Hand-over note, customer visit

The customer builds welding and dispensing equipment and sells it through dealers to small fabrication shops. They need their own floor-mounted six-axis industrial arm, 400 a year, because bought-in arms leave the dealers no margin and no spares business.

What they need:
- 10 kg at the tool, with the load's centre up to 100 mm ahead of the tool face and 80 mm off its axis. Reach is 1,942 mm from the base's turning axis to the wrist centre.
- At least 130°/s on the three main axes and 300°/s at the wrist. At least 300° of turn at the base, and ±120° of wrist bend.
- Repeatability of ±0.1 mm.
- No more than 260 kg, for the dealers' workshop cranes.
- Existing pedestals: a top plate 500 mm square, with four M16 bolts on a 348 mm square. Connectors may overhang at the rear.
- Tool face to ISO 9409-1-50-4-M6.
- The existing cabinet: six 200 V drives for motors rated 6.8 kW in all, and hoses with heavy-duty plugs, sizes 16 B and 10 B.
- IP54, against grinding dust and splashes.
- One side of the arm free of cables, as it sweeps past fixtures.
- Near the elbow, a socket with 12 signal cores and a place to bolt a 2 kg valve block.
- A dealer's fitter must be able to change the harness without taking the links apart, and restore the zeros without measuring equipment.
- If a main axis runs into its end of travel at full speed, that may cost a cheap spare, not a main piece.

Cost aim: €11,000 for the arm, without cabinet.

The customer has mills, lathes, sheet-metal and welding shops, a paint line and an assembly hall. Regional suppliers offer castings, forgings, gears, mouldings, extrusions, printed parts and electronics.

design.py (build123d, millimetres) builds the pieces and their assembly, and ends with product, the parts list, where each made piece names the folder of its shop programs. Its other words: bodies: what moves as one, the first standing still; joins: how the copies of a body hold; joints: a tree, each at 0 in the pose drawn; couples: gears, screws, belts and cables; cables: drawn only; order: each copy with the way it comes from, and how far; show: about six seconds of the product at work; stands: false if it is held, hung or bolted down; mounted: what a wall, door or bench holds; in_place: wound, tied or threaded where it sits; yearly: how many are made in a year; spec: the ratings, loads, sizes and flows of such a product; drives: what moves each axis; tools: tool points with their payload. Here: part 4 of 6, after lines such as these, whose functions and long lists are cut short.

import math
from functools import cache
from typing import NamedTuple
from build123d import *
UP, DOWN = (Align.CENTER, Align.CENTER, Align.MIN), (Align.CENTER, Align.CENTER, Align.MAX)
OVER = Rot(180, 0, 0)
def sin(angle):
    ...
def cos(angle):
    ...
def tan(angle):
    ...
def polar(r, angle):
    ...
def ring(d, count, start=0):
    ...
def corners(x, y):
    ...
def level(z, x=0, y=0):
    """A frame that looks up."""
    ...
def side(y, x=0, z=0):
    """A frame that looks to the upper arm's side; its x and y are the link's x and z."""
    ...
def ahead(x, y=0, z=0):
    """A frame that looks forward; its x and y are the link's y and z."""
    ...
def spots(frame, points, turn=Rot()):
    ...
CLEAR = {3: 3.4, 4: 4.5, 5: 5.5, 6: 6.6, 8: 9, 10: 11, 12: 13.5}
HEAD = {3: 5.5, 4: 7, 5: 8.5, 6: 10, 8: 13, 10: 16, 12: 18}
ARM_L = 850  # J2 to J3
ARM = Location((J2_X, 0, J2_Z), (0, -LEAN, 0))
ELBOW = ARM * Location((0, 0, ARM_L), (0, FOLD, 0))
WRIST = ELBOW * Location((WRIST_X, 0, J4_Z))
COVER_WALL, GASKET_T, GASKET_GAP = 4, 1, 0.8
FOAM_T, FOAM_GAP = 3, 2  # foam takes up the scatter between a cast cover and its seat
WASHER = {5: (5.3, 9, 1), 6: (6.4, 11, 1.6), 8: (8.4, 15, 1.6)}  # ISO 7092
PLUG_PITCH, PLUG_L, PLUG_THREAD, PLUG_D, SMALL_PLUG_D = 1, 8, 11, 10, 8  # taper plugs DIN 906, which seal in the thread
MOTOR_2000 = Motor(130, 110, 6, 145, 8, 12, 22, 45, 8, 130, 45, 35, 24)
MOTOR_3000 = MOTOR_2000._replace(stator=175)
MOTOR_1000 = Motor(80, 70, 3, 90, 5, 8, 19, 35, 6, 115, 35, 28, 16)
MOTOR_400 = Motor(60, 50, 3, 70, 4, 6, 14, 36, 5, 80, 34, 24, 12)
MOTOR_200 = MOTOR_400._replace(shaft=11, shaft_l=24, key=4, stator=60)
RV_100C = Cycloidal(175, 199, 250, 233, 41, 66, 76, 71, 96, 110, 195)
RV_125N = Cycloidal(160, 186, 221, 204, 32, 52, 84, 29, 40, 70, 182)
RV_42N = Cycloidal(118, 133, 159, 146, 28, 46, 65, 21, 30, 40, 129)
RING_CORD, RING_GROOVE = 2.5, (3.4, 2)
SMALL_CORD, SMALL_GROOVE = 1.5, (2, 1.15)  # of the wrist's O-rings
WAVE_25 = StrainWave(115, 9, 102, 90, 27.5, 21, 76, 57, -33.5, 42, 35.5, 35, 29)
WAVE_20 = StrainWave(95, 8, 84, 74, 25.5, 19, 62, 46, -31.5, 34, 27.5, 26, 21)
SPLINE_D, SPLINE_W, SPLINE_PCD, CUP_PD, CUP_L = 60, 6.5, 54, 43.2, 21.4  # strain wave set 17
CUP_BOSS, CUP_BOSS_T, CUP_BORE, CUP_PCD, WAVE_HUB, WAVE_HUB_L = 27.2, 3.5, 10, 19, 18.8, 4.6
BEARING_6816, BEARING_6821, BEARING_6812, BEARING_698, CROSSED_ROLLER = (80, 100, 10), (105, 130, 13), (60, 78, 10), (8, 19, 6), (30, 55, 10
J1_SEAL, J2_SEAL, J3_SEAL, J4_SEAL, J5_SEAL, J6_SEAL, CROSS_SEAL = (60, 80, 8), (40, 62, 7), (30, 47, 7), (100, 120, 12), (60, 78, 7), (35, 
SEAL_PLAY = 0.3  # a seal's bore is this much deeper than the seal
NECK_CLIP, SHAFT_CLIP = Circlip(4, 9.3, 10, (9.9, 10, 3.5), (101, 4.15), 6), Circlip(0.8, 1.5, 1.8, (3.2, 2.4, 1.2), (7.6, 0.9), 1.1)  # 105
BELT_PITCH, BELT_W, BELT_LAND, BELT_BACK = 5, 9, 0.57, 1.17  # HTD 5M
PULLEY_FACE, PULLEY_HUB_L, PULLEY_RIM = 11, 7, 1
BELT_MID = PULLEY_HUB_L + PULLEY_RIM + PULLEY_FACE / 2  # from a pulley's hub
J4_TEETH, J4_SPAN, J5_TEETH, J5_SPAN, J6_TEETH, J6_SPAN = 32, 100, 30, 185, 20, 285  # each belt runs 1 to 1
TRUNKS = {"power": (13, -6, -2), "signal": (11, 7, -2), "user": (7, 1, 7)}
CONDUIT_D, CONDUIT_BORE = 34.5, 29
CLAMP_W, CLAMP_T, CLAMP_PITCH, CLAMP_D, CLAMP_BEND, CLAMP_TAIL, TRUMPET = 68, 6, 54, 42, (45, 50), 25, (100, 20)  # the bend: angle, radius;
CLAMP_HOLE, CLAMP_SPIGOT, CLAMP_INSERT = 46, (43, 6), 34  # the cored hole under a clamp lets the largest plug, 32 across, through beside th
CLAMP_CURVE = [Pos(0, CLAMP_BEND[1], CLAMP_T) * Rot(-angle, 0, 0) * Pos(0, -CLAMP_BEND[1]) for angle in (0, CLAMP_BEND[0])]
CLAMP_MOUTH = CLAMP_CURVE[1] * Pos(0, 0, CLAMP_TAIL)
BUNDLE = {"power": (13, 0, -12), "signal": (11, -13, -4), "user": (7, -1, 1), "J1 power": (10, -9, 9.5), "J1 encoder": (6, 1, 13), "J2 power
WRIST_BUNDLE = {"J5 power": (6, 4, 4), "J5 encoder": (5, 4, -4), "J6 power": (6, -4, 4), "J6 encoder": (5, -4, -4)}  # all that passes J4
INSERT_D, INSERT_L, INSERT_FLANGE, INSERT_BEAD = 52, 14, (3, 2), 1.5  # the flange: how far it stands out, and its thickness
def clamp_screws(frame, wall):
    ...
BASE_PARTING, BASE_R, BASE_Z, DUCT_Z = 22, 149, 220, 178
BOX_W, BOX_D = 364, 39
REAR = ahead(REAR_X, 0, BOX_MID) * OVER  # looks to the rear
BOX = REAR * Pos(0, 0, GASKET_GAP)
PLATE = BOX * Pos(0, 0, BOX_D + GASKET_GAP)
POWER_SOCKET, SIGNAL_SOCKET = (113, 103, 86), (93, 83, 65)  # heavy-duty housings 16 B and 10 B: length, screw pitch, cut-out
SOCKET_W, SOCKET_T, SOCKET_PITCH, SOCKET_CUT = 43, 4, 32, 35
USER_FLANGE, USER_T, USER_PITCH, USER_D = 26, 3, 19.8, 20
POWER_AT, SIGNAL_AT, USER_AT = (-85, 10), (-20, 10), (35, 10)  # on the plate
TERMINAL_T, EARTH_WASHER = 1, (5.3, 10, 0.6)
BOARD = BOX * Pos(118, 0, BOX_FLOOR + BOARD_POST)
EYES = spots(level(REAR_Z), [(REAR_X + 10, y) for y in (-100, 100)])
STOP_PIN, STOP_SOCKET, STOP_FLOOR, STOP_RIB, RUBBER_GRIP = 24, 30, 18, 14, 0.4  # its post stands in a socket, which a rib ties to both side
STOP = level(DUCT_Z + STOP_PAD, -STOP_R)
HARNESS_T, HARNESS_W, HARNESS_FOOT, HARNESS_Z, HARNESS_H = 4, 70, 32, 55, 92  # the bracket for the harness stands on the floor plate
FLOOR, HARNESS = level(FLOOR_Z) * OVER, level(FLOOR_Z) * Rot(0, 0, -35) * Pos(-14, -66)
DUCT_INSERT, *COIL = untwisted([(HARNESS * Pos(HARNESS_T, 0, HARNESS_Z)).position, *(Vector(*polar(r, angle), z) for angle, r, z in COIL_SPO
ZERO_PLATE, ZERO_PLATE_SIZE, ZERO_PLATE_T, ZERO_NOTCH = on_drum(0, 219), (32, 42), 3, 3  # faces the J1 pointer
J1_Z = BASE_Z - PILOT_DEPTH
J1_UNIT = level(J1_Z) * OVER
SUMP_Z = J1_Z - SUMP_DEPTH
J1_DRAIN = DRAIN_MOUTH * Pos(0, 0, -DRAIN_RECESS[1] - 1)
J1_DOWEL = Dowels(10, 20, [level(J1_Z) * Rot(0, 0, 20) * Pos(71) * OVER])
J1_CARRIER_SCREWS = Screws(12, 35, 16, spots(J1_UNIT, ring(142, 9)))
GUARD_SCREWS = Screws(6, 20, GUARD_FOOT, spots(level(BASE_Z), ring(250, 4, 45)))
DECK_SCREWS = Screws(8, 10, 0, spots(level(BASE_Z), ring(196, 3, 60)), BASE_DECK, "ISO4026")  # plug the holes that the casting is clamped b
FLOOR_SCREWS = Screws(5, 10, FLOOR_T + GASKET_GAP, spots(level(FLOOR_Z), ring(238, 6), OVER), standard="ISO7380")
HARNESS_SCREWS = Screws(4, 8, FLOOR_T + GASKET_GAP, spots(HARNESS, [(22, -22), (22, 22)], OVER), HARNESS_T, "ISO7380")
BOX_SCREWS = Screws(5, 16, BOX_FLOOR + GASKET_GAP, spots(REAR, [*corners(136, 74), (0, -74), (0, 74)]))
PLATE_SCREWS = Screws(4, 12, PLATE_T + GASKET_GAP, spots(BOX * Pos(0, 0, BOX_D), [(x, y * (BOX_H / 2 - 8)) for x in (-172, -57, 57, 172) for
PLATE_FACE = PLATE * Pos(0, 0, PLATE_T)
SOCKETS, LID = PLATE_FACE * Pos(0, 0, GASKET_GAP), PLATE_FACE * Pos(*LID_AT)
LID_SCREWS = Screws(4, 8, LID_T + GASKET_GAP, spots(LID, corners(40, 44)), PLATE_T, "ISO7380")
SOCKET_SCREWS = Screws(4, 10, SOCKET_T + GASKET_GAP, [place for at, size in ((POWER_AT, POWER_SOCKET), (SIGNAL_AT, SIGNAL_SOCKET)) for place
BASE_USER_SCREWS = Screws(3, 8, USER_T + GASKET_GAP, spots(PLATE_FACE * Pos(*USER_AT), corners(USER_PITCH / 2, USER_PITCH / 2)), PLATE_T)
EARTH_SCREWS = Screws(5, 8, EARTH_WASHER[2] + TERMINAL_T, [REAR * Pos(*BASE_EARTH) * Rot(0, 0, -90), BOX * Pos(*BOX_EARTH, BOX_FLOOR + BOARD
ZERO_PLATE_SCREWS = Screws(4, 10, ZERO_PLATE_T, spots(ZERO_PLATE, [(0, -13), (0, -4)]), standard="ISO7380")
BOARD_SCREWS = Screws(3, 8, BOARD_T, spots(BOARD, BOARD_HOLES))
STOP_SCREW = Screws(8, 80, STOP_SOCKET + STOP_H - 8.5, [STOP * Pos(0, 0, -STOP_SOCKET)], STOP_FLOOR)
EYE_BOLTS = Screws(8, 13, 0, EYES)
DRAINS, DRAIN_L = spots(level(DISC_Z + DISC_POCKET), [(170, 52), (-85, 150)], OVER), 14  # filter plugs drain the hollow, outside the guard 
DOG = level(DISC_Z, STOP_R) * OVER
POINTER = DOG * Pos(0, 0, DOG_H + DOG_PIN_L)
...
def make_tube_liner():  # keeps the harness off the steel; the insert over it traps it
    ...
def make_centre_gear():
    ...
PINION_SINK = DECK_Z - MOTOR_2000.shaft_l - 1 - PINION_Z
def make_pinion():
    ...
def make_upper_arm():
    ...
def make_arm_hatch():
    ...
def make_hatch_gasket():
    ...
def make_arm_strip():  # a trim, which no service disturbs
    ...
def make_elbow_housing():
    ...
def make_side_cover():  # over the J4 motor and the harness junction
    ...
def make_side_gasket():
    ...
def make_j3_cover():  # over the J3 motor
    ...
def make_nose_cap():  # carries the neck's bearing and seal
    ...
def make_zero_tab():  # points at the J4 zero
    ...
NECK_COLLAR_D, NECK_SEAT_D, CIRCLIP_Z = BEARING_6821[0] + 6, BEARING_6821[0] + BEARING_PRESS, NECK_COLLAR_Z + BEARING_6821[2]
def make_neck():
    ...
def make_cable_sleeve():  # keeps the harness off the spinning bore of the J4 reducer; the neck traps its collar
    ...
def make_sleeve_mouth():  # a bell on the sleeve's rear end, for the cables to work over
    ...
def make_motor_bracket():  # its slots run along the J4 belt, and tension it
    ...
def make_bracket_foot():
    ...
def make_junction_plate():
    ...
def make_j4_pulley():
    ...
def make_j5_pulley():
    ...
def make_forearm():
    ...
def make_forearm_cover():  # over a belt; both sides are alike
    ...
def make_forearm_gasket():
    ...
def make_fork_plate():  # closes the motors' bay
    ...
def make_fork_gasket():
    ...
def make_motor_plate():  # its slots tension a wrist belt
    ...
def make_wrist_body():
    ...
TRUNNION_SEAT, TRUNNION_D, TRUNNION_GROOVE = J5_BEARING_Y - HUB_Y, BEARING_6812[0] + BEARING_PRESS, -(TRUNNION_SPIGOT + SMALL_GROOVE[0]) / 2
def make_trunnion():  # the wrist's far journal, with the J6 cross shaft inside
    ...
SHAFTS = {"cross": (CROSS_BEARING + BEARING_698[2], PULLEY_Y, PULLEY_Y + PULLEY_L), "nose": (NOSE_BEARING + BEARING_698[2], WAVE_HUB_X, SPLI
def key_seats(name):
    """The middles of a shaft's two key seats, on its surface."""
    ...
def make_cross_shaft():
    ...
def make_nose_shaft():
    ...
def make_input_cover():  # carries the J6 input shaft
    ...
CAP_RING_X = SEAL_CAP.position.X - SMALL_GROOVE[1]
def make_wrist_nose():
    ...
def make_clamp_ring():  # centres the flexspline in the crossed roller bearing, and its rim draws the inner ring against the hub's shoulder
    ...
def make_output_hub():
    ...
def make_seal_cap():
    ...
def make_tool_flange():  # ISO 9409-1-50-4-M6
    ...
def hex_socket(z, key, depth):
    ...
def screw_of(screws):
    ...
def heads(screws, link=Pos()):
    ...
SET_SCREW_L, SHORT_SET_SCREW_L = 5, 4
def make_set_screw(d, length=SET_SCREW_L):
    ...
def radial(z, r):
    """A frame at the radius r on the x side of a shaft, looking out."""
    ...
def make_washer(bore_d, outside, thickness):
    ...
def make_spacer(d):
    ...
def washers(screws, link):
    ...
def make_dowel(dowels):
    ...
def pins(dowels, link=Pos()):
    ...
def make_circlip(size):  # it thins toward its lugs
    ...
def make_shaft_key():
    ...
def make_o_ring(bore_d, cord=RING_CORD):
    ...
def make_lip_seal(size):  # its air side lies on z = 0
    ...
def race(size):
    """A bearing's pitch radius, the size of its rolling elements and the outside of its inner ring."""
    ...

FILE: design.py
def make_inner_ring(size):
    pitch_r, ball, outside = race(size)
    with BuildPart() as inner:
        revolve(half_section(bush_profile(size[0], 2 * outside, size[2], 0.2)))
        with Locations((0, 0, size[2] / 2)):
            Torus(pitch_r, ball + 0.02, mode=Mode.SUBTRACT)
    return inner.part


def make_outer_ring(size):  # with its rolling elements and shields
    pitch_r, ball, outside = race(size)
    inside, w = 2 * pitch_r - outside, size[2]
    with BuildPart() as outer:
        revolve(half_section([(inside, 0), (size[1] / 2, 0, 0.3), (size[1] / 2, w, 0.3), (inside, w), (inside, w - 0.4), (outside + 0.03, w - 0.4), (outside + 0.03, w - 0.9), (inside, w - 0.9),
                              (inside, 0.9), (outside + 0.03, 0.9), (outside + 0.03, 0.4), (inside, 0.4)]))
        with Locations((0, 0, w / 2)):
            Torus(pitch_r, ball)
    return outer.part


def make_eye_bolt():  # DIN 580 M8
    with BuildPart() as eye:
        revolve(half_section([(0, -EYE_BOLTS.length), (4, -EYE_BOLTS.length, 0.7), (4, 0), (10, 0), (10, 2.7), (2, 6), (0, 6)]))
        with Locations(Location((0, 0, 18), (90, 0, 0))):
            Torus(14, 4)
    return eye.part


def make_grease_plug(d=PLUG_D):  # DIN 906
    with BuildPart() as plug:
        revolve(half_section([(0, -PLUG_L), (d / 2, -PLUG_L, 0.6), (d / 2, 0, 0.6), (0, 0)]))
        hex_socket(0, d / 2, 4)
    return plug.part


# servo motors: the face lies on z = 0, the shaft points up, the plugs stand on the x side

def motor_section(motor, z, length):
    """A length of the frame, with its corners relieved for the screws."""
    with BuildSketch(Plane.XY.offset(z)) as section:
        RectangleRounded(motor.square, motor.square, 3)
        notch = motor.pcd / 2 * cos(45) - HEAD[motor.screw] / 2 - 1 + motor.square / 4
        with Locations(*corners(notch, notch)):
            RectangleRounded(motor.square / 2, motor.square / 2, HEAD[motor.screw] / 2 + 1, mode=Mode.SUBTRACT)
    extrude(section.sketch, amount=-length)


def motor_plug(motor, kind):
    """The middle and the size of a motor's keyed plug for power or encoder."""
    if kind == "power":
        return Vector((motor.square + motor.plug) / 2 - 1, 0, -motor.stator - 0.7 * motor.plug), Vector(motor.plug + 2, 1.3 * motor.plug, 1.3 * motor.plug)
    return Vector((motor.square + motor.plug) / 2 - 3, 0, -motor.stator - motor.brake - motor.encoder / 2), Vector(motor.plug + 2, motor.plug, motor.plug)


def rotor_core(motor):
    """The diameter of the magnets, and where they begin and end."""
    return 0.55 * motor.square, -motor.flange - 12, 12 - motor.stator


@cache
def make_motor_stator(motor):
    core, top, bottom = rotor_core(motor)
    with BuildPart() as stator:
        extrude(slab(motor.square, motor.square, motor.screw), -motor.flange)
        motor_section(motor, -motor.flange, motor.stator - motor.flange)
        boss([level(0)], motor.pilot, motor.pilot_h)
        bore(spots(level(0), ring(motor.pcd, 4, 45)), CLEAR[motor.screw], motor.flange)
        bore([level(motor.pilot_h)], motor.shaft + 0.04, motor.pilot_h + motor.stator)
        bore([level(motor.pilot_h)], motor.shaft + 4.04, motor.pilot_h - top)
        bore([level(top + 0.05)], core + 1, top - bottom + 0.1)
    return stator.part


@cache
def make_motor_brake(motor):  # spring-applied, with the plug for power and brake
    with BuildPart() as brake:
        motor_section(motor, -motor.stator, motor.brake)
        middle, size = motor_plug(motor, "power")
        with Locations(middle):
            Box(*size)
        bore([level(-motor.stator)], motor.shaft + 0.1, motor.brake)
    return brake.part


@cache
def make_motor_encoder(motor):
    start = -motor.stator - motor.brake
    with BuildPart() as encoder:
        add(drawn(slab(motor.square - 2, motor.square - 2, motor.square / 2 - 2), level(start), -motor.encoder, 0, 2))
        middle, size = motor_plug(motor, "encoder")
        with Locations(middle):
            Box(*size)
        bore([level(start)], motor.shaft + 0.1, motor.encoder / 2 + 1)
    return encoder.part


@cache
def make_motor_rotor(motor, end_screw=0):
    core, top, bottom = rotor_core(motor)
    r, tail = motor.shaft / 2, -motor.stator - motor.brake - motor.encoder / 2
    with BuildPart() as rotor:
        revolve(half_section([(0, tail), (r, tail), (r, bottom), (core / 2, bottom), (core / 2, top), (r + 2, top), (r + 2, motor.pilot_h + 1), (r, motor.pilot_h + 1), (r, motor.shaft_l, 0.5), (0, motor.shaft_l)]))
        with BuildSketch(Plane(radial((motor.shaft_l + motor.pilot_h) / 2, 0))):
            SlotOverall(motor.shaft_l - motor.pilot_h - 3, motor.key)
        extrude(amount=key_top(motor))
        if end_screw:
            bore([level(motor.shaft_l)], end_screw, 2.5 * end_screw)
    return rotor.part


# cycloidal reducers: the carrier's face lies on z = 0 and looks up

CARRIER_PROUD, INPUT_PLAY = 6, 0.1
J1_SLEEVE_Z = (J1_Z - GEAR_Z, J1_Z - GEAR_Z + GEAR_SCREWS.through, -46)  # its face, the back of its flange, its end


def carrier_outside(unit, play=0):
    """The carrier turns in the case on a pair of angular contact bearings, either side of a rib."""
    r, rib = unit.carrier / 2 + play, unit.carrier / 2 - 12 + play
    return [(r, 0.25 * -unit.length - play), (rib, 0.25 * -unit.length - play), (rib, 0.75 * -unit.length + play), (r, 0.75 * -unit.length + play), (r, -unit.length)]


def body_ring_z(unit):
    return -(unit.flange_to + unit.length) / 2


def make_cycloidal_case(unit, screws):
    groove, r = body_ring_z(unit), unit.body / 2
    with BuildPart() as case:
        revolve(half_section([(unit.carrier / 2 + 0.03, -CARRIER_PROUD), *carrier_outside(unit, 0.03), (r, -unit.length, 1), (r, groove - RING_GROOVE[0] / 2), (unit.body_ring / 2, groove - RING_GROOVE[0] / 2),
                              (unit.body_ring / 2, groove + RING_GROOVE[0] / 2), (r, groove + RING_GROOVE[0] / 2), (r, -unit.flange_to), (unit.flange / 2, -unit.flange_to, 0.5),
                              (unit.flange / 2, -unit.flange_from, 0.5), (r, -unit.flange_from), (r, -CARRIER_PROUD, 1)]))
        drill(screws)
    return case.part


def make_cycloidal_carrier(unit, screws, dowel, sleeve_end):
    groove = unit.face_ring / 2 + RING_CORD / 2 - RING_GROOVE[0] / 2
    with BuildPart() as carrier:
        revolve(half_section([(unit.bore / 2 + INPUT_PLAY / 2, 0), (groove, 0), (groove, -RING_GROOVE[1]), (groove + RING_GROOVE[0], -RING_GROOVE[1]), (groove + RING_GROOVE[0], 0), (unit.carrier / 2, 0, 0.5),
                              *carrier_outside(unit), ((unit.sleeve + INPUT_PLAY) / 2, -unit.length), ((unit.sleeve + INPUT_PLAY) / 2, sleeve_end + 0.5), (unit.bore / 2 + INPUT_PLAY / 2, sleeve_end + 0.5)]))
        tap(screws)
        dowel_holes(dowel)
    return carrier.part


def make_j1_input():
    face, back, end = J1_SLEEVE_Z
    with BuildPart() as sleeve:
        revolve(half_section([(GEAR_SPIGOT / 2, face), (SLEEVE_FLANGE / 2, face, 0.5), (SLEEVE_FLANGE / 2, back), (RV_100C.sleeve / 2, back), (RV_100C.sleeve / 2, end), (RV_100C.bore / 2, end),
                              (RV_100C.bore / 2, face + 4), (GEAR_SPIGOT / 2, face + 4)]))
        tap(GEAR_SCREWS.within(J1_UNIT))
    return sleeve.part


def make_input_gear(unit, motor, screw):  # keyed to the motor's shaft; its teeth run inside the carrier
    start, end = motor.pilot_h + 1, motor.shaft_l
    with BuildPart() as gear:
        revolve(half_section([(CLEAR[screw.d] / 2, start), (unit.sleeve / 2, start, 1), (unit.sleeve / 2, end + 4), (unit.bore / 2, end + 4), (unit.bore / 2, end + screw.grip, 1), (CLEAR[screw.d] / 2, end + screw.grip)]))
        keyed_bore(motor, 0, end)
    return gear.part


def sleeve_end(motor_y, motor):
    return CARRIER_Y - motor_y + motor.shaft_l + 4


# hollow strain wave units: the seat under the flange lies on z = 0, the output looks up

WAVE_CAM = (6, 12)  # how far the wave generator stands out from its shaft, and its width


def wave_output_profile(unit, play=0):
    r = unit.out_d / 2 + play
    return [(r, unit.out_z - 4), (r, unit.out_z - 9 + play), (r + 3, unit.out_z - 9 + play), (r + 3, unit.out_z - 14 - play), (r, unit.out_z - 14 - play), (r, -play)]


def wave_input_profile(unit, play=0):
    r = unit.in_d / 2 + play
    return [(r + WAVE_CAM[0], -0.03 if play else -0.1), (r + WAVE_CAM[0], -WAVE_CAM[1] - play), (r, -WAVE_CAM[1] - play)]


def make_wave_housing(unit, screws, tapped=False):
    with BuildPart() as housing:
        revolve(half_section([*wave_output_profile(unit, 0.03), *wave_input_profile(unit, 0.03), (unit.in_d / 2 + 0.03, -unit.depth), (unit.body / 2, -unit.depth, 0.5), (unit.body / 2, 0), (unit.flange / 2, 0, 0.3),
                              (unit.flange / 2, unit.flange_t, 0.3), (unit.body / 2, unit.flange_t), (unit.body / 2, unit.out_z - 4, 0.5)]))
        tap(screws) if tapped else drill(screws)
    return housing.part


def make_wave_output(unit, screws):
    with BuildPart() as output:
        revolve(half_section([(unit.shaft / 2 + 0.03, unit.out_z), (unit.out_d / 2, unit.out_z, 0.3), *wave_output_profile(unit)[1:], (unit.shaft / 2 + 0.03, 0)]))
        tap(screws)
    return output.part


def make_wave_input(unit, screws):
    with BuildPart() as shaft:
        revolve(half_section([(unit.bore / 2, unit.in_z), (unit.in_d / 2, unit.in_z, 0.3), *wave_input_profile(unit)[::-1], (unit.shaft / 2, -0.1), (unit.shaft / 2, unit.out_z - 1), (unit.bore / 2, unit.out_z - 1)]))
        tap(screws)
    return shaft.part


# the J6 component set: the cup points up from the circular spline's seat

WAVE_SET_Z = -SPLINE_W - WAVE_HUB_L / 2


def make_circular_spline():
    with BuildPart() as spline:
        revolve(half_section([(r, z - SPLINE_W, edge) for r, z, edge in bush_profile(CUP_PD + 0.06, SPLINE_D, SPLINE_W)]))
        drill(SPLINE_SCREWS.within(J6_UNIT))
    return spline.part


def make_flexspline():
    r, t = CUP_PD / 2, 0.5
    with BuildPart() as cup_part:
        revolve(half_section([(r, -SPLINE_W), (r, 0), (r - t, t), (r - t, CUP_L - t, 1.5), (CUP_BOSS / 2, CUP_L - t), (CUP_BOSS / 2, CUP_L), (CUP_BORE / 2, CUP_L), (CUP_BORE / 2, CUP_L - CUP_BOSS_T),
                              (CUP_BOSS / 2, CUP_L - CUP_BOSS_T), (CUP_BOSS / 2, CUP_L - 2 * t), (r - 2 * t, CUP_L - 2 * t, 1.2), (r - 2 * t, -SPLINE_W)]))
        drill(CUP_SCREWS.within(J6_UNIT))
    return cup_part.part


def make_wave_generator():
    r = CUP_PD / 2 - 1.03
    with BuildPart() as plug:
        revolve(half_section([(SHAFT_D / 2 + 0.01, -SPLINE_W - WAVE_HUB_L), (WAVE_HUB / 2, -SPLINE_W - WAVE_HUB_L), (WAVE_HUB / 2, 0.3 - SPLINE_W), (r, 0.3 - SPLINE_W), (r, 0, 0.3), (SHAFT_D / 2 + 0.01, 0)]))
        keyed_bore(None, -SPLINE_W - WAVE_HUB_L, SPLINE_W + WAVE_HUB_L)
        bore([radial(WAVE_SET_Z, WAVE_HUB / 2)], 3, WAVE_HUB / 2)
    return plug.part


def make_mitre_gear():  # its cone's apex lies at the origin, a gap on the x side
    cone = MITRE_MODULE * MITRE_TEETH / 2 / sin(45)
    toe, addendum, dedendum = 1 - MITRE_FACE / cone, MITRE_MODULE, 1.25 * MITRE_MODULE
    at = lambda height, scale=1: (scale * (cone + height) * sin(45), scale * (cone - height) * sin(45))
    pitch_r = cone * tan(45)  # of the spur gear that the teeth are at the heel
    involute = lambda r: math.tan(math.acos(min(pitch_r * cos(20) / r, 1))) - math.acos(min(pitch_r * cos(20) / r, 1))
    half_gap = lambda height: ((math.pi * MITRE_MODULE / 2 + MITRE_PLAY) / 2 / pitch_r + involute(pitch_r + height) - involute(pitch_r)) / sin(45)
    heights = (-dedendum, -addendum / 2, 0, addendum / 2, 1.2 * addendum)
    flank = [(at(height), way * math.degrees(half_gap(height))) for way in (-1, 1) for height in heights[::-way]]
    heel = [Vector(*polar(r, angle), z) for (r, z), angle in flank]
    heel = [point * (cone / point.dot(Vector(sin(45), 0, cos(45)))) for point in heel]
    gap = Solid.make_loft([Wire.make_polygon([point * scale for point in heel]) for scale in (toe - 0.1, 1.1)], True)
    with BuildPart() as gear:
        revolve(half_section([(SHAFT_D / 2 + 0.01, MITRE_TOE), (at(-dedendum - 1, toe)[0], MITRE_TOE), at(addendum, toe), at(addendum), at(-dedendum - 1), (MITRE_HUB / 2, at(-dedendum - 1)[1]),
                              (MITRE_HUB / 2, MITRE_BACK, 0.5), (SHAFT_D / 2 + 0.01, MITRE_BACK)]))
        with PolarLocations(0, MITRE_TEETH):
            add(gap, mode=Mode.SUBTRACT)
        keyed_bore(None, 0, MITRE_BACK)
        bore([radial(MITRE_SET, MITRE_HUB / 2)], 4, MITRE_HUB / 2)
    return gear.part


def make_pulley(teeth, motor=None):  # flanged, with the hub's end on z = 0
    r, hub, start = pulley_radius(teeth), key_top(motor) + SET_SCREW_L + 0.5, PULLEY_HUB_L + PULLEY_RIM
    with BuildPart() as pulley:
        boss([level(start)], 2 * r, PULLEY_FACE)
        belt_grooves(teeth, start, PULLEY_FACE)
        boss([level(0)], 2 * hub, PULLEY_HUB_L)
        boss([level(PULLEY_HUB_L), level(start + PULLEY_FACE)], 2 * r + 5, PULLEY_RIM)
        keyed_bore(motor, 0, PULLEY_L)
        bore([radial(PULLEY_HUB_L / 2, hub)], 4, hub)
    return pulley.part


def make_belt(teeth, span):  # round equal pulleys, one at the origin and one along x
    r = teeth * BELT_PITCH / (2 * math.pi)

    def at(s, depth):
        lap, s = divmod(s, span + math.pi * r)
        x, y = (s - span / 2, r - depth) if s < span else (span / 2 + (r - depth) * math.sin((s - span) / r), (r - depth) * math.cos((s - span) / r))
        return (span / 2 - x, -y) if lap else (span / 2 + x, y)

    tooth = [(-1.4, BELT_LAND - 0.05), (-0.8, BELT_LAND + 1.8), (0.8, BELT_LAND + 1.8), (1.4, BELT_LAND - 0.05)]
    inside = [at((k + 0.5) * BELT_PITCH + along, depth) for k in range(teeth + round(2 * span / BELT_PITCH)) for along, depth in tooth]
    with BuildPart() as belt:
        extrude(Face(band([(0, 0, r + BELT_BACK), (span, 0, r + BELT_BACK)]).outer_wire(), [Wire.make_polygon(inside)]), BELT_W / 2, dir=(0, 0, 1), both=True)
    return belt.part


def make_heavy_socket(size):  # bulkhead housing with its insert
    length, pitch, cut = size
    with BuildPart() as socket:
        extrude(slab(SOCKET_W, length, 4), SOCKET_T)
        extrude(slab(SOCKET_W, pitch - 10, 5), 29)
        extrude(slab(SOCKET_CUT - 1, cut - 1, 3), -15)
        add(drawn(slab(SOCKET_W - 7, pitch - 17, 3), level(29), -12, 0), mode=Mode.SUBTRACT)
        bore(spots(level(SOCKET_T), corners(SOCKET_PITCH / 2, pitch / 2)), CLEAR[4], SOCKET_T)
    return socket.part


def make_socket_gasket(size, at):
    return flat_gasket(slab(SOCKET_W, size[0], 4), slab(SOCKET_CUT, size[2], 3), SOCKET_SCREWS.within(PLATE_FACE * Pos(*at)))


def make_user_socket():
    with BuildPart() as socket:
        extrude(slab(USER_FLANGE, USER_FLANGE, 3), USER_T)
        boss([level(-14)], USER_D, 30)
        bore([level(16)], USER_D - 4, 9)
        bore(spots(level(USER_T), corners(USER_PITCH / 2, USER_PITCH / 2)), 3.2, USER_T)
    return socket.part


def make_user_gasket():
    return flat_gasket(slab(USER_FLANGE, USER_FLANGE, 3), disc(USER_D / 2), ELBOW_USER_SCREWS.within(ELBOW_USER))


def make_foam_tape():  # round the elbow's spigot, under the J3 cover
    end = J3_RIM_Y + J3_SPIGOT - 1
    with BuildPart() as tape:
        add(across(band(J3_COVER, COVER_WALL + FOAM_GAP - FOAM_T), 0, end, J3_COVER_DRAFT))
        add(across(band(J3_COVER, COVER_WALL + FOAM_GAP), 0, end + 1, J3_COVER_DRAFT), mode=Mode.SUBTRACT)
        split(bisect_by=Plane(side(end - 15)), keep=Keep.BOTTOM)
        pierce(J3_COVER_SCREWS, spaced=True)
    return tape.part


def make_earth_terminal():
    with BuildPart() as terminal:
        extrude(band([(0, 0, 5), (0, 9, 2.5)]), TERMINAL_T)
        with Locations(Location((0, 8, 3), (-90, 0, 0))):
            Cylinder(2.8, 11, align=UP)
        bore([level(TERMINAL_T)], 5.3, TERMINAL_T)
    return terminal.part


def make_cable_clamp():  # its ribs take the conduit's corrugations, and its foot squeezes the insert on the trunks
    (radius, angle), r, wall = TRUMPET, CONDUIT_D / 2 + 0.1, (CLAMP_D - CONDUIT_D) / 2
    with BuildPart() as clamp:
        extrude(slab(CLAMP_W, CLAMP_W, 6), CLAMP_T)
        boss([OVER], *CLAMP_SPIGOT)
        bore([level(CLAMP_T)], CLAMP_INSERT - RUBBER_GRIP, CLAMP_T + CLAMP_SPIGOT[1])
        with BuildSketch(CLAMP_CURVE[0]):
            Circle(CLAMP_D / 2)
            Circle(CONDUIT_BORE / 2, mode=Mode.SUBTRACT)
        revolve(axis=Axis((0, CLAMP_BEND[1], CLAMP_T), (-1, 0, 0)), revolution_arc=CLAMP_BEND[0])
        with BuildSketch(Plane(CLAMP_MOUTH * Rot(90, 0, 0))):
            with BuildLine():
                inner, outer = (CenterArc((r + radius, 0), size, 180, -angle) for size in (radius, radius - wall + 0.1))
                Polyline(inner @ 0, (r, -CLAMP_TAIL), (CLAMP_D / 2, -CLAMP_TAIL), outer @ 0)
                Line(inner @ 1, outer @ 1)
            make_face()
        revolve(axis=Axis(CLAMP_MOUTH.position, Plane(CLAMP_MOUTH).z_dir))
        drill(clamp_screws(Pos(), 0))
    return clamp.part


def make_clamp_insert():  # grips and seals the three trunks
    with BuildPart() as insert:
        Cylinder(CLAMP_INSERT / 2, 2 * CLAMP_T)
        for d, x, y in TRUNKS.values():
            bore([level(CLAMP_T, x, y)], d, 2 * CLAMP_T)
    return insert.part

def make_clip_band():  # of a P-clip
    r, bend = CLIP_D / 2 + CLIP_LINER + CLIP_T / 2, CLIP_LINER + CLIP_T / 2
    upper = CLIP_LEGS - CLIP_T / 2
    fall = math.degrees(math.asin((CLIP_AXIS - upper - bend) / (r + bend)))
    knee, end = (r + bend) * cos(fall), CLIP_REACH + CLIP_W / 2
    with BuildPart() as clip:
        with BuildLine(Plane.XZ) as path:
            Line((end, CLIP_T / 2), (0, CLIP_T / 2))
            CenterArc((0, CLIP_AXIS), r, -90, -270 - fall)
            CenterArc((knee, upper + bend), bend, 180 - fall, 90 + fall)
            Line((knee, upper), (end, upper))
        with BuildSketch(Plane(ahead(end, 0, CLIP_T / 2))):
            Rectangle(CLIP_W, CLIP_T)
        sweep(path=path.line)
        bore([level(CLIP_LEGS, CLIP_REACH)], WASHER[5][0], CLIP_LEGS)
        fillet(clip.edges().filter_by(Axis.Z).group_by(Axis.X)[-1], 0.4 * CLIP_W)
    return clip.part


def make_clip_liner():  # a channel that grips the band's edges
    with BuildPart() as liner:
        with BuildSketch(Plane.YZ) as channel:
            with Locations((0, (CLIP_T + CLIP_LINER - 0.8) / 2)):
                Rectangle(CLIP_W + 2.4, CLIP_T + CLIP_LINER + 0.8)
            with Locations((0, CLIP_T / 2)):
                Rectangle(CLIP_W + 0.1, CLIP_T + 0.1, mode=Mode.SUBTRACT)
            with Locations((0, -0.5)):
                Rectangle(CLIP_W - 4, 1.2, mode=Mode.SUBTRACT)
        extrude(amount=6.5)
        revolve(channel.sketch, axis=Axis((0, 0, CLIP_AXIS), (0, 1, 0)), revolution_arc=292)
        split(bisect_by=Plane.XY)
    return liner.part


def make_insert(bundle, hole=INSERT_D):  # hangs under its flange; the bead snaps behind a plate, or is squeezed in a bore
    r, flange, t = hole / 2 + 0.2, hole + 2 * INSERT_FLANGE[0], INSERT_FLANGE[1]
    with BuildPart() as insert:
        revolve(half_section([(0, -INSERT_L), (r - 1, -INSERT_L), (r + INSERT_BEAD, -HARNESS_T - 3), (r + INSERT_BEAD, -HARNESS_T), (r, -HARNESS_T), (r, 0), (flange / 2, 0), (flange / 2, t), (0, t)]))
        for d, x, y in bundle.values():
            bore([level(t, x, y)], d, INSERT_L + t)
    return insert.part


def make_junction_block():  # each socket is drawn with its keyed plug in it
    with BuildPart() as block:
        extrude(slab(*JUNCTION_BLOCK[:2], 3), JUNCTION_BLOCK[2])
        for d, x, y in JUNCTION_PLUGS.values():
            socket = level(JUNCTION_BLOCK[2], x, y)
            boss([socket], d - 3, JUNCTION_PLUG_L)
            boss(lifted([socket], 8), d, 14)
        tap(JUNCTION_SCREWS.within(JUNCTION_SEAT))
    return block.part


# ------------------------------------------------------------------ assembly

def lip_seat(frame, motor):
    return frame * Pos(0, 0, motor.pilot_h + 1 + SEAL_PLAY)


def set_screw_at(frame, z, r, length=SET_SCREW_L):
    return frame * radial(z, r + length)


def squeezed(face, squeeze=GASKET_T - GASKET_GAP):
    """A gasket on a face: it is drawn at its free thickness, half of its squeeze into each side."""
    return face * Pos(0, 0, -squeeze / 2)


def face_ring_at(unit_frame):
    return unit_frame * Pos(0, 0, -RING_GROOVE[1] / 2)


J2_CARRIER, J3_CARRIER, J3_CASE = ARM * side(CARRIER_Y), ARM * side(CARRIER_Y, 0, ARM_L), ELBOW * J3_UNIT
J4_MOTOR_PULLEY = J4_ROTOR * Pos(0, 0, BRACKET_T + 1)
J5_MOTOR_PULLEY, J6_MOTOR_PULLEY = (frame * Pos(0, 0, PULLEY_Y - FORE_Y) for frame in (J5_MOTOR, J6_MOTOR))
J6_PULLEY = CROSS_SHAFT * Pos(0, 0, PULLEY_Y)
CROSS_BEARINGS, NOSE_BEARINGS = ([WRIST * frame * Pos(0, 0, z) for z in (FIRST_BEARING, second)] for frame, second in ((CROSS_SHAFT, CROSS_BEARING), (NOSE_SHAFT, NOSE_BEARING)))
CLAMPS = [HOOD_CLAMP, *(ARM * clamp for clamp in ARM_CLAMPS), ELBOW * J3_CLAMP]
CLAMP_INSERTS = [clamp * turn for clamp, turn in zip(CLAMPS, (Rot(), OVER, Rot(), OVER))]  # each looks the way that the trunks run
GREASE_PLUGS = [J1_PLUG, J2_PLUG, CHEEK_PLUG, *(ARM * plug for plug in HUB_PLUGS), ELBOW * J3_PLUG, J1_DRAIN]
WRIST_PLUGS = [WRIST * GEAR_PLUG, WRIST * CUP_PLUG]
USER_SEATS = [PLATE_FACE * Pos(*USER_AT), ELBOW * ELBOW_USER]
EARTH_SEATS = [*EARTH_SCREWS.places, ARM * ARM_EARTH_SCREW.places[0]]
SET_SCREWS = [set_screw_at(ELBOW * J4_MOTOR_PULLEY, PULLEY_HUB_L / 2, key_top(MOTOR_400)),
              *(set_screw_at(WRIST * pulley, PULLEY_HUB_L / 2, key_top(motor)) for pulley, motor in ((J5_MOTOR_PULLEY, MOTOR_200), (J6_MOTOR_PULLEY, MOTOR_200), (J6_PULLEY, None))),
              *(set_screw_at(WRIST * shaft, MITRE_SET, KEY_TOP) for shaft in (CROSS_SHAFT, NOSE_INPUT))]
WAVE_GENERATOR = WRIST * NOSE_INPUT * Pos(0, 0, SPLINE_X + SPLINE_W)
J6_SHAFTS = {"cross": WRIST * CROSS_SHAFT, "nose": WRIST * NOSE_INPUT}
SHAFT_KEYS = [frame * seat for name, frame in J6_SHAFTS.items() for seat in lifted(key_seats(name), -KEY_SEAT)]
SHAFT_CLIPS = [frame * Pos(0, 0, z) for name, frame in J6_SHAFTS.items() for z in (MITRE_TOE - SHAFT_CLIP.t, SHAFTS[name][2])]

if __name__ == "__main__":
    grease_plug, cable_clamp, eye_bolt, mitre_gear = make_grease_plug(), make_cable_clamp(), make_eye_bolt(), make_mitre_gear()
    forearm_cover, forearm_gasket, motor_plate, user_socket = make_forearm_cover(), make_forearm_gasket(), make_motor_plate(), make_user_socket()
    small_inner, small_outer, shim = make_inner_ring(BEARING_698), make_outer_ring(BEARING_698), make_washer(SHIM[0] + 0.05, *SHIM[1:])
    assembly = Compound(children=[
        Pos() * make_base(),  # Base-1
        FLOOR * Pos(0, 0, GASKET_GAP) * make_floor_plate(),  # Floor plate-1
        squeezed(FLOOR) * make_floor_gasket(),  # Floor gasket-1
        HARNESS * make_harness_bracket(),  # Harness bracket-1
        *[place * make_insert(BUNDLE) for place in (DUCT_INSERT, level(TUBE_TOP))],  # Harness insert
        level(BASE_Z) * make_guard_ring(),  # Guard ring-1
        level(SUMP_Z - J1_SEAL[2] - SEAL_PLAY) * make_lip_seal(J1_SEAL),  # J1 seal-1
        ZERO_PLATE * make_zero_plate(),  # Zero plate-1
        STOP * make_stop_post(),  # Stop post-1
        STOP * make_stop_rubber(),  # Stop rubber-1
        *[place * eye_bolt for place in EYES],  # Eye bolt
        squeezed(REAR) * make_duct_gasket(),  # Duct gasket-1
        BOX * make_connector_box(),  # Connector box-1
        squeezed(BOX * Pos(0, 0, BOX_D)) * make_box_gasket(),  # Box gasket-1
        PLATE * make_connector_plate(),  # Connector plate-1
        SOCKETS * Pos(*POWER_AT) * make_heavy_socket(POWER_SOCKET),  # Power socket-1
        squeezed(PLATE_FACE * Pos(*POWER_AT)) * make_socket_gasket(POWER_SOCKET, POWER_AT),  # Power socket gasket-1
        SOCKETS * Pos(*SIGNAL_AT) * make_heavy_socket(SIGNAL_SOCKET),  # Encoder socket-1
        squeezed(PLATE_FACE * Pos(*SIGNAL_AT)) * make_socket_gasket(SIGNAL_SOCKET, SIGNAL_AT),  # Encoder socket gasket-1
        *[place * user_socket for place in lifted(USER_SEATS, GASKET_GAP)],  # User socket
        *[place * make_user_gasket() for place in map(squeezed, USER_SEATS)],  # User socket gasket
        squeezed(LID) * make_lid_gasket(),  # Lid gasket-1
        LID * Pos(0, 0, GASKET_GAP) * make_battery_lid(),  # Battery lid-1
        *[place * make_washer(*EARTH_WASHER) for place in EARTH_SEATS],  # Earth washer
        *[place * make_earth_terminal() for place in lifted(EARTH_SEATS, EARTH_WASHER[2])],  # Earth terminal
        BOARD * make_battery_board(),  # Battery board-1

        J1_UNIT * make_cycloidal_carrier(RV_100C, J1_CARRIER_SCREWS.within(J1_UNIT), J1_DOWEL.within(J1_UNIT), J1_SLEEVE_Z[2]),  # J1 reducer carrier-1
        J1_UNIT * make_cycloidal_case(RV_100C, J1_CASE_SCREWS.within(J1_UNIT)),  # J1 reducer case-1
        J1_UNIT * make_j1_input(),  # J1 reducer input-1
        face_ring_at(J1_UNIT) * make_o_ring(RV_100C.face_ring),  # J1 face O-ring-1
        J1_UNIT * Pos(0, 0, body_ring_z(RV_100C)) * make_o_ring(RV_100C.body_ring),  # J1 case O-ring-1
        GEAR * make_centre_gear(),  # Centre gear-1
        level(CHAMBER_Z) * make_inner_ring(BEARING_6816),  # Gear bearing inner ring-1
        level(CHAMBER_Z) * make_outer_ring(BEARING_6816),  # Gear bearing outer ring-1
        PINION * make_pinion(),  # Pinion-1
        PINION * Pos(0, 0, PINION_SINK - WASHER_T) * make_washer(CLEAR[8], WASHER_D, WASHER_T),  # Pinion washer-1
        J1_MOTOR * make_motor_stator(MOTOR_2000),  # J1 motor stator-1
        J1_MOTOR * make_motor_brake(MOTOR_2000),  # J1 motor brake-1
        J1_MOTOR * make_motor_encoder(MOTOR_2000),  # J1 motor encoder-1
        J1_ROTOR * make_motor_rotor(MOTOR_2000, PINION_SCREW.d),  # J1 motor rotor-1
        Pos() * make_turret(),  # Turret-1
        Pos() * make_cable_tube(),  # Cable tube-1
        Pos() * make_tube_liner(),  # Tube liner-1
        Pos() * make_shoulder_cover(),  # Shoulder cover-1
        Pos() * make_hood(),  # Hood-1
        Pos() * make_shoulder_seal(),  # Shoulder seal-1
        Pos() * make_hood_seal(),  # Hood seal-1
        DOG * make_stop_dog(),  # Stop dog-1
        POINTER * make_zero_pointer(),  # Zero pointer-1
        *[place * grease_plug for place in GREASE_PLUGS],  # Grease plug
        *[place * grease_plug for place in DRAINS],  # Drain plug
        *[place * cable_clamp for place in CLAMPS],  # Cable clamp
        *[place * make_clamp_insert() for place in CLAMP_INSERTS],  # Clamp insert

        J2_CARRIER * make_cycloidal_carrier(RV_125N, J2_CARRIER_SCREWS.within(side(CARRIER_Y)), J2_DOWEL.within(side(CARRIER_Y)), sleeve_end(J2_MOTOR_Y, MOTOR_3000)),  # J2 reducer carrier-1
        J2_UNIT * make_cycloidal_case(RV_125N, J2_CASE_SCREWS.within(J2_UNIT)),  # J2 reducer case-1
        J2_MOTOR * make_input_gear(RV_125N, MOTOR_3000, J2_INPUT_SCREW),  # J2 reducer input-1
        face_ring_at(J2_UNIT) * make_o_ring(RV_125N.face_ring),  # J2 face O-ring-1
        J2_UNIT * Pos(0, 0, body_ring_z(RV_125N)) * make_o_ring(RV_125N.body_ring),  # J2 case O-ring-1
        lip_seat(J2_MOTOR, MOTOR_3000) * make_lip_seal(J2_SEAL),  # J2 seal-1
        J2_MOTOR * make_motor_stator(MOTOR_3000),  # J2 motor stator-1
        J2_MOTOR * make_motor_brake(MOTOR_3000),  # J2 motor brake-1
        J2_MOTOR * make_motor_encoder(MOTOR_3000),  # J2 motor encoder-1
        J2_MOTOR * make_motor_rotor(MOTOR_3000, J2_INPUT_SCREW.d),  # J2 motor rotor-1
        ARM * make_upper_arm(),  # Upper arm-1
        ARM * STRIP * make_arm_strip(),  # Arm strip-1
        ARM * squeezed(HATCH) * make_hatch_gasket(),  # Hatch gasket-1
        ARM * HATCH * Pos(0, 0, GASKET_GAP) * make_arm_hatch(),  # Arm hatch-1
        ARM * STRIKERS[J2_STOP] * make_j2_buffer(),  # J2 buffer-1
        ARM * STRIKERS[J3_STOP] * make_j3_buffer(),  # J3 buffer-1

        J3_CARRIER * make_cycloidal_carrier(RV_42N, J3_CARRIER_SCREWS.within(side(CARRIER_Y, 0, ARM_L)), J3_DOWEL.within(side(CARRIER_Y, 0, ARM_L)), sleeve_end(J3_MOTOR_Y, MOTOR_1000)),  # J3 reducer carrier-1
        J3_CASE * make_cycloidal_case(RV_42N, J3_CASE_SCREWS.within(J3_UNIT)),  # J3 reducer case-1
        ELBOW * J3_MOTOR * make_input_gear(RV_42N, MOTOR_1000, J3_INPUT_SCREW),  # J3 reducer input-1
        face_ring_at(J3_CASE) * make_o_ring(RV_42N.face_ring),  # J3 face O-ring-1
        J3_CASE * Pos(0, 0, body_ring_z(RV_42N)) * make_o_ring(RV_42N.body_ring),  # J3 case O-ring-1
        lip_seat(ELBOW * J3_MOTOR, MOTOR_1000) * make_lip_seal(J3_SEAL),  # J3 seal-1
        ELBOW * J3_MOTOR * make_motor_stator(MOTOR_1000),  # J3 motor stator-1
        ELBOW * J3_MOTOR * make_motor_brake(MOTOR_1000),  # J3 motor brake-1
        ELBOW * J3_MOTOR * make_motor_encoder(MOTOR_1000),  # J3 motor encoder-1
        ELBOW * J3_MOTOR * make_motor_rotor(MOTOR_1000, J3_INPUT_SCREW.d),  # J3 motor rotor-1
        ELBOW * make_elbow_housing(),  # Elbow housing-1
        ELBOW * make_j3_cover(),  # J3 cover-1
        ELBOW * make_foam_tape(),  # Foam tape-1
        ELBOW * make_side_cover(),  # Side cover-1
        ELBOW * squeezed(side(SIDE_Y), FOAM_T - FOAM_GAP) * make_side_gasket(),  # Side gasket-1
        *[place * make_spacer(SIDE_SCREWS.d) for place in (ELBOW * seat for seat in SIDE_SCREWS.places)],  # Side spacer
        ELBOW * JUNCTION * make_junction_plate(),  # Junction plate-1
        ELBOW * JUNCTION_SEAT * make_junction_block(),  # Junction block-1

        ELBOW * J4_MOTOR * make_motor_bracket(),  # Motor bracket-1
        *[place * make_bracket_foot() for place in (ELBOW * foot for foot in FEET)],  # Bracket foot
        ELBOW * J4_MOTOR * make_motor_stator(MOTOR_400),  # J4 motor stator-1
        ELBOW * J4_MOTOR * make_motor_brake(MOTOR_400),  # J4 motor brake-1
        ELBOW * J4_MOTOR * make_motor_encoder(MOTOR_400),  # J4 motor encoder-1
        ELBOW * J4_ROTOR * make_motor_rotor(MOTOR_400),  # J4 motor rotor-1
        ELBOW * J4_MOTOR_PULLEY * make_pulley(J4_TEETH, MOTOR_400),  # J4 motor pulley-1
        ELBOW * J4_INPUT * Pos(0, 0, J4_BELT_X - J4_SEAT_X) * make_belt(J4_TEETH, J4_SPAN),  # J4 belt-1
        ELBOW * J4_PULLEY * make_j4_pulley(),  # J4 pulley-1
        ELBOW * J4_UNIT * make_wave_housing(WAVE_25, J4_FLANGE_SCREWS.within(J4_UNIT)),  # J4 reducer housing-1
        ELBOW * J4_UNIT * make_wave_output(WAVE_25, J4_OUTPUT_SCREWS.within(J4_UNIT)),  # J4 reducer output-1
        ELBOW * J4_UNIT * make_wave_input(WAVE_25, J4_PULLEY_SCREWS.within(J4_UNIT)),  # J4 reducer input-1
        ELBOW * NECK * make_neck(),  # Neck-1
        ELBOW * NECK * make_cable_sleeve(),  # Cable sleeve-1
        ELBOW * MOUTH * make_sleeve_mouth(),  # Sleeve mouth-1
        ELBOW * CLIP * make_clip_band(),  # Cable clip-1
        ELBOW * CLIP * make_clip_liner(),  # Clip liner-1
        ELBOW * CAP * make_nose_cap(),  # Nose cap-1
        ELBOW * CAP * Pos(0, 0, -CAP_SPIGOT) * make_inner_ring(BEARING_6821),  # Neck bearing inner ring-1
        ELBOW * CAP * Pos(0, 0, -CAP_SPIGOT) * make_outer_ring(BEARING_6821),  # Neck bearing outer ring-1
        ELBOW * NECK * Pos(0, 0, CIRCLIP_Z) * make_circlip(NECK_CLIP),  # Neck circlip-1
        ELBOW * CAP * Pos(0, 0, CAP_L - SEAL_PLAY) * OVER * make_lip_seal(J4_SEAL),  # J4 seal-1
        ELBOW * TAB * make_zero_tab(),  # Zero tab-1

        WRIST * make_forearm(),  # Forearm-1
        *[place * forearm_cover for place in (WRIST * FORE_COVER, WRIST * OVER * FORE_COVER)],  # Forearm cover
        *[place * forearm_gasket for place in (WRIST * turn * squeezed(side(-FORE_Y), FOAM_T - FOAM_GAP) for turn in (Rot(), OVER))],  # Forearm gasket
        *[place * make_spacer(FORE_COVER_SCREWS.d) for place in (WRIST * seat for seat in FORE_COVER_SCREWS.places)],  # Forearm spacer
        WRIST * FORE_INSERT * make_insert(WRIST_BUNDLE, FORE_INSERT_D),  # Forearm insert-1
        WRIST * squeezed(ahead(FORK_X), FOAM_T - FOAM_GAP) * make_fork_gasket(),  # Fork gasket-1
        *[place * make_spacer(FORK_PLATE_SCREWS.d) for place in (WRIST * seat for seat in FORK_PLATE_SCREWS.places)],  # Fork spacer
        WRIST * ahead(FORK_X + FOAM_GAP) * make_fork_plate(),  # Fork plate-1
        *[place * motor_plate for place in (WRIST * J5_MOTOR, WRIST * J6_MOTOR)],  # Motor plate
        *[place * make_motor_stator(MOTOR_200) for place in (WRIST * J5_MOTOR, WRIST * J6_MOTOR)],  # Wrist motor stator
        *[place * make_motor_brake(MOTOR_200) for place in (WRIST * J5_MOTOR, WRIST * J6_MOTOR)],  # Wrist motor brake
        *[place * make_motor_encoder(MOTOR_200) for place in (WRIST * J5_MOTOR, WRIST * J6_MOTOR)],  # Wrist motor encoder
        *[place * make_motor_rotor(MOTOR_200) for place in (WRIST * J5_MOTOR, WRIST * J6_MOTOR)],  # Wrist motor rotor
        WRIST * J5_MOTOR_PULLEY * make_pulley(J5_TEETH, MOTOR_200),  # J5 motor pulley-1
        WRIST * J5_MOTOR_PULLEY * Pos(-J5_SPAN, 0, BELT_MID) * make_belt(J5_TEETH, J5_SPAN),  # J5 belt-1
        WRIST * J5_PULLEY * make_j5_pulley(),  # J5 pulley-1
        WRIST * J5_UNIT * make_wave_housing(WAVE_20, J5_FLANGE_SCREWS.within(J5_UNIT), tapped=True),  # J5 reducer housing-1
        WRIST * J5_UNIT * make_wave_output(WAVE_20, WRIST_SCREWS.within(J5_UNIT)),  # J5 reducer output-1
        WRIST * J5_UNIT * make_wave_input(WAVE_20, J5_PULLEY_SCREWS.within(J5_UNIT)),  # J5 reducer input-1
        WRIST * side(J5_BEARING_Y) * OVER * make_inner_ring(BEARING_6812),  # Wrist bearing inner ring-1
        WRIST * side(J5_BEARING_Y) * OVER * make_outer_ring(BEARING_6812),  # Wrist bearing outer ring-1
        WRIST * side(J5_SEAL_Y) * OVER * make_lip_seal(J5_SEAL),  # J5 seal-1

        WRIST * make_wrist_body(),  # Wrist body-1
        WRIST * TRUNNION * make_trunnion(),  # Trunnion-1
        WRIST * TRUNNION * Pos(0, 0, TRUNNION_GROOVE + SMALL_GROOVE[0] / 2) * make_o_ring(TRUNNION_RING, SMALL_CORD),  # Trunnion O-ring-1
        WRIST * TRUNNION * Pos(0, 0, TRUNNION_L - SEAL_PLAY) * OVER * make_lip_seal(CROSS_SEAL),  # Cross shaft seal-1

        *[place * make_grease_plug(SMALL_PLUG_D) for place in WRIST_PLUGS],  # Wrist plug
        WRIST * J6_MOTOR_PULLEY * make_pulley(J6_TEETH, MOTOR_200),  # J6 motor pulley-1
        WRIST * J6_MOTOR_PULLEY * Pos(-J6_SPAN, 0, BELT_MID) * make_belt(J6_TEETH, J6_SPAN),  # J6 belt-1
        WRIST * J6_PULLEY * make_pulley(J6_TEETH),  # J6 pulley-1
        WRIST * CROSS_SHAFT * make_cross_shaft(),  # Cross shaft-1
        WRIST * NOSE_INPUT * make_nose_shaft(),  # Nose shaft-1
        *[place * mitre_gear for place in (WRIST * CROSS_SHAFT, WRIST * NOSE_INPUT)],  # Mitre gear
        *[place * make_shaft_key() for place in SHAFT_KEYS],  # Shaft key
        *[place * make_circlip(SHAFT_CLIP) for place in SHAFT_CLIPS],  # Shaft circlip
        *[place * shim for place in (WRIST * shaft * Pos(0, 0, MITRE_BACK) for shaft in (CROSS_SHAFT, NOSE_INPUT))],  # Shim
        *[place * small_inner for place in CROSS_BEARINGS + NOSE_BEARINGS],  # Shaft bearing inner ring
        *[place * small_outer for place in CROSS_BEARINGS + NOSE_BEARINGS],  # Shaft bearing outer ring
        WRIST * NOSE_SHAFT * make_input_cover(),  # Input cover-1
        WRIST * J6_UNIT * make_circular_spline(),  # J6 circular spline-1
        WRIST * J6_UNIT * make_flexspline(),  # J6 flexspline-1
        WAVE_GENERATOR * make_wave_generator(),  # J6 wave generator-1
        WRIST * NOSE_SHAFT * make_wrist_nose(),  # Wrist nose-1
        WRIST * ahead(BLOCK_X[1] - SMALL_GROOVE[1] / 2) * make_o_ring(NOSE_RING, SMALL_CORD),  # Nose O-ring-1
        WRIST * ahead(CAP_RING_X + SMALL_GROOVE[1] / 2) * make_o_ring(CAP_RING, SMALL_CORD),  # Cap O-ring-1
        WRIST * CLAMP_RING * make_clamp_ring(),  # Clamp ring-1
        WRIST * ahead(ROLLER_X) * make_inner_ring(CROSSED_ROLLER),  # Output bearing inner ring-1
        WRIST * ahead(ROLLER_X) * make_outer_ring(CROSSED_ROLLER),  # Output bearing outer ring-1
        WRIST * NOSE_SHAFT * make_output_hub(),  # Output hub-1
        WRIST * SEAL_CAP * make_seal_cap(),  # Seal cap-1
        WRIST * SEAL_CAP * Pos(0, 0, SEAL_CAP_L - SEAL_PLAY) * OVER * make_lip_seal(J6_SEAL),  # J6 seal-1
        WRIST * TOOL_FLANGE * make_tool_flange(),  # Tool flange-1

        *[place * make_dowel(J1_DOWEL) for place in pins(J1_DOWEL)],  # J1 dowel
        *[place * make_dowel(J2_DOWEL) for place in pins(J2_DOWEL, ARM)],  # J2 dowel
        *[place * make_dowel(J3_DOWEL) for place in pins(J3_DOWEL, ARM)],  # J3 dowel
        *[place * make_dowel(NECK_DOWEL) for place in pins(NECK_DOWEL, WRIST)],  # Neck dowel
        *[place * make_dowel(FLANGE_DOWELS) for place in pins(FLANGE_DOWELS, WRIST)],  # Flange dowel
        *[place * make_washer(*J2_CARRIER_SCREWS.washer) for place in washers(J2_CARRIER_SCREWS, ARM)],  # J2 carrier washer
        *[place * make_washer(*J3_CARRIER_SCREWS.washer) for place in washers(J3_CARRIER_SCREWS, ARM)],  # J3 carrier washer
        *[place * make_washer(*BRACKET_SCREWS.washer) for place in washers(BRACKET_SCREWS, ELBOW)],  # Bracket washer
        *[place * make_washer(*NECK_SCREWS.washer) for place in washers(NECK_SCREWS, WRIST)],  # Neck washer
        *[place * make_washer(*CLIP_SCREW.washer) for place in washers(CLIP_SCREW, ELBOW)],  # Clip washer

        *[place * make_set_screw(4) for place in SET_SCREWS],  # Set screw
        set_screw_at(WAVE_GENERATOR, WAVE_SET_Z, KEY_TOP, SHORT_SET_SCREW_L) * make_set_screw(3, SHORT_SET_SCREW_L),  # Generator set screw-1
        *[place * screw_of(FLOOR_SCREWS) for place in heads(FLOOR_SCREWS)],  # Floor screw
        *[place * screw_of(HARNESS_SCREWS) for place in heads(HARNESS_SCREWS)],  # Harness screw
        *[place * screw_of(DECK_SCREWS) for place in heads(DECK_SCREWS)],  # Deck screw
        *[place * screw_of(LID_SCREWS) for place in heads(LID_SCREWS)],  # Lid screw
        *[place * screw_of(GUARD_SCREWS) for place in heads(GUARD_SCREWS)],  # Guard screw
        *[place * screw_of(STOP_SCREW) for place in heads(STOP_SCREW)],  # Stop screw
        *[place * screw_of(BOX_SCREWS) for place in heads(BOX_SCREWS)],  # Box screw
        *[place * screw_of(PLATE_SCREWS) for place in heads(PLATE_SCREWS)],  # Plate screw
        *[place * screw_of(SOCKET_SCREWS) for place in heads(SOCKET_SCREWS)],  # Socket screw
        *[place * screw_of(BASE_USER_SCREWS) for place in heads(BASE_USER_SCREWS)],  # Base socket screw
        *[place * screw_of(EARTH_SCREWS) for place in heads(EARTH_SCREWS)],  # Earth screw
        *[place * screw_of(ZERO_PLATE_SCREWS) for place in heads(ZERO_PLATE_SCREWS)],  # Zero plate screw
        *[place * screw_of(BOARD_SCREWS) for place in heads(BOARD_SCREWS)],  # Board screw
        *[place * screw_of(J1_CARRIER_SCREWS) for place in heads(J1_CARRIER_SCREWS)],  # J1 carrier screw
        *[place * screw_of(J1_CASE_SCREWS) for place in heads(J1_CASE_SCREWS)],  # J1 case screw
        *[place * screw_of(GEAR_SCREWS) for place in heads(GEAR_SCREWS)],  # Gear screw
        *[place * screw_of(PINION_SCREW) for place in heads(PINION_SCREW)],  # Pinion screw
        *[place * screw_of(J1_MOTOR_SCREWS) for place in heads(J1_MOTOR_SCREWS)],  # J1 motor screw
        *[place * screw_of(DOG_SCREWS) for place in heads(DOG_SCREWS)],  # Dog screw
        *[place * screw_of(POINTER_SCREWS) for place in heads(POINTER_SCREWS)],  # Pointer screw
        *[place * screw_of(J2_CASE_SCREWS) for place in heads(J2_CASE_SCREWS)],  # J2 case screw
        *[place * screw_of(J2_MOTOR_SCREWS) for place in heads(J2_MOTOR_SCREWS)],  # J2 motor screw
        *[place * screw_of(J2_INPUT_SCREW) for place in heads(J2_INPUT_SCREW)],  # J2 input screw
        *[place * screw_of(COVER_SCREWS) for place in heads(COVER_SCREWS)],  # Shoulder cover screw
        *[place * screw_of(HOOD_SCREWS) for place in heads(HOOD_SCREWS)],  # Hood screw
        *[place * screw_of(HOOD_CLAMP_SCREWS) for place in heads(HOOD_CLAMP_SCREWS)],  # Hood clamp screw
        *[place * screw_of(J2_CARRIER_SCREWS) for place in heads(J2_CARRIER_SCREWS, ARM)],  # J2 carrier screw
        *[place * screw_of(J3_CARRIER_SCREWS) for place in heads(J3_CARRIER_SCREWS, ARM)],  # J3 carrier screw
        *[place * screw_of(STRIKER_SCREWS) for place in heads(STRIKER_SCREWS, ARM)],  # Striker screw
        *[place * screw_of(ARM_CLAMP_SCREWS) for place in heads(ARM_CLAMP_SCREWS, ARM)],  # Arm clamp screw
        *[place * screw_of(ARM_EARTH_SCREW) for place in heads(ARM_EARTH_SCREW, ARM)],  # Arm earth screw
        *[place * screw_of(HATCH_SCREWS) for place in heads(HATCH_SCREWS, ARM)],  # Hatch screw
        *[place * screw_of(J3_CASE_SCREWS) for place in heads(J3_CASE_SCREWS, ELBOW)],  # J3 case screw
        *[place * screw_of(J3_MOTOR_SCREWS) for place in heads(J3_MOTOR_SCREWS, ELBOW)],  # J3 motor screw
        *[place * screw_of(J3_INPUT_SCREW) for place in heads(J3_INPUT_SCREW, ELBOW)],  # J3 input screw
        *[place * screw_of(J3_COVER_SCREWS) for place in heads(J3_COVER_SCREWS, ELBOW)],  # J3 cover screw
        *[place * screw_of(J3_CLAMP_SCREWS) for place in heads(J3_CLAMP_SCREWS, ELBOW)],  # J3 clamp screw
        *[place * screw_of(SIDE_SCREWS) for place in heads(SIDE_SCREWS, ELBOW)],  # Side cover screw
        *[place * screw_of(JUNCTION_PLATE_SCREWS) for place in heads(JUNCTION_PLATE_SCREWS, ELBOW)],  # Junction plate screw
        *[place * screw_of(JUNCTION_SCREWS) for place in heads(JUNCTION_SCREWS, ELBOW)],  # Junction screw
        *[place * screw_of(ELBOW_USER_SCREWS) for place in heads(ELBOW_USER_SCREWS, ELBOW)],  # Elbow socket screw
        *[place * screw_of(PAD_SCREWS) for place in heads(PAD_SCREWS, ELBOW)],  # Pad screw
        *[place * screw_of(TAIL_SCREWS) for place in heads(TAIL_SCREWS, ELBOW)],  # Tail screw
        *[place * screw_of(FOOT_SCREWS) for place in heads(FOOT_SCREWS, ELBOW)],  # Foot screw
        *[place * screw_of(BRACKET_SCREWS) for place in heads(BRACKET_SCREWS, ELBOW)],  # Bracket screw
        *[place * screw_of(J4_MOTOR_SCREWS) for place in heads(J4_MOTOR_SCREWS, ELBOW)],  # J4 motor screw
        *[place * screw_of(J4_FLANGE_SCREWS) for place in heads(J4_FLANGE_SCREWS, ELBOW)],  # J4 flange screw
        *[place * screw_of(J4_PULLEY_SCREWS) for place in heads(J4_PULLEY_SCREWS, ELBOW)],  # J4 pulley screw
        *[place * screw_of(J4_OUTPUT_SCREWS) for place in heads(J4_OUTPUT_SCREWS, ELBOW)],  # J4 output screw
        *[place * screw_of(CAP_SCREWS) for place in heads(CAP_SCREWS, ELBOW)],  # Cap screw
        *[place * screw_of(TAB_SCREW) for place in heads(TAB_SCREW, ELBOW)],  # Tab screw
        *[place * screw_of(CLIP_SCREW) for place in heads(CLIP_SCREW, ELBOW)],  # Clip screw
        *[place * screw_of(NECK_SCREWS) for place in heads(NECK_SCREWS, WRIST)],  # Neck screw
        *[place * screw_of(FORK_PLATE_SCREWS) for place in heads(FORK_PLATE_SCREWS, WRIST)],  # Fork plate screw
        *[place * screw_of(FORE_COVER_SCREWS) for place in heads(FORE_COVER_SCREWS, WRIST)],  # Forearm cover screw
        *[place * screw_of(J5_MOTOR_SCREWS) for place in heads(J5_MOTOR_SCREWS, WRIST)],  # J5 motor screw
        *[place * screw_of(J6_MOTOR_SCREWS) for place in heads(J6_MOTOR_SCREWS, WRIST)],  # J6 motor screw
        *[place * screw_of(J5_PLATE_SCREWS) for place in heads(J5_PLATE_SCREWS, WRIST)],  # J5 plate screw
        *[place * screw_of(J6_PLATE_SCREWS) for place in heads(J6_PLATE_SCREWS, WRIST)],  # J6 plate screw
        *[place * screw_of(J5_FLANGE_SCREWS) for place in heads(J5_FLANGE_SCREWS, WRIST)],  # J5 flange screw
        *[place * screw_of(J5_PULLEY_SCREWS) for place in heads(J5_PULLEY_SCREWS, WRIST)],  # J5 pulley screw
        *[place * screw_of(WRIST_SCREWS) for place in heads(WRIST_SCREWS, WRIST)],  # Wrist screw
        *[place * screw_of(NOSE_SCREWS) for place in heads(NOSE_SCREWS, WRIST)],  # Nose screw
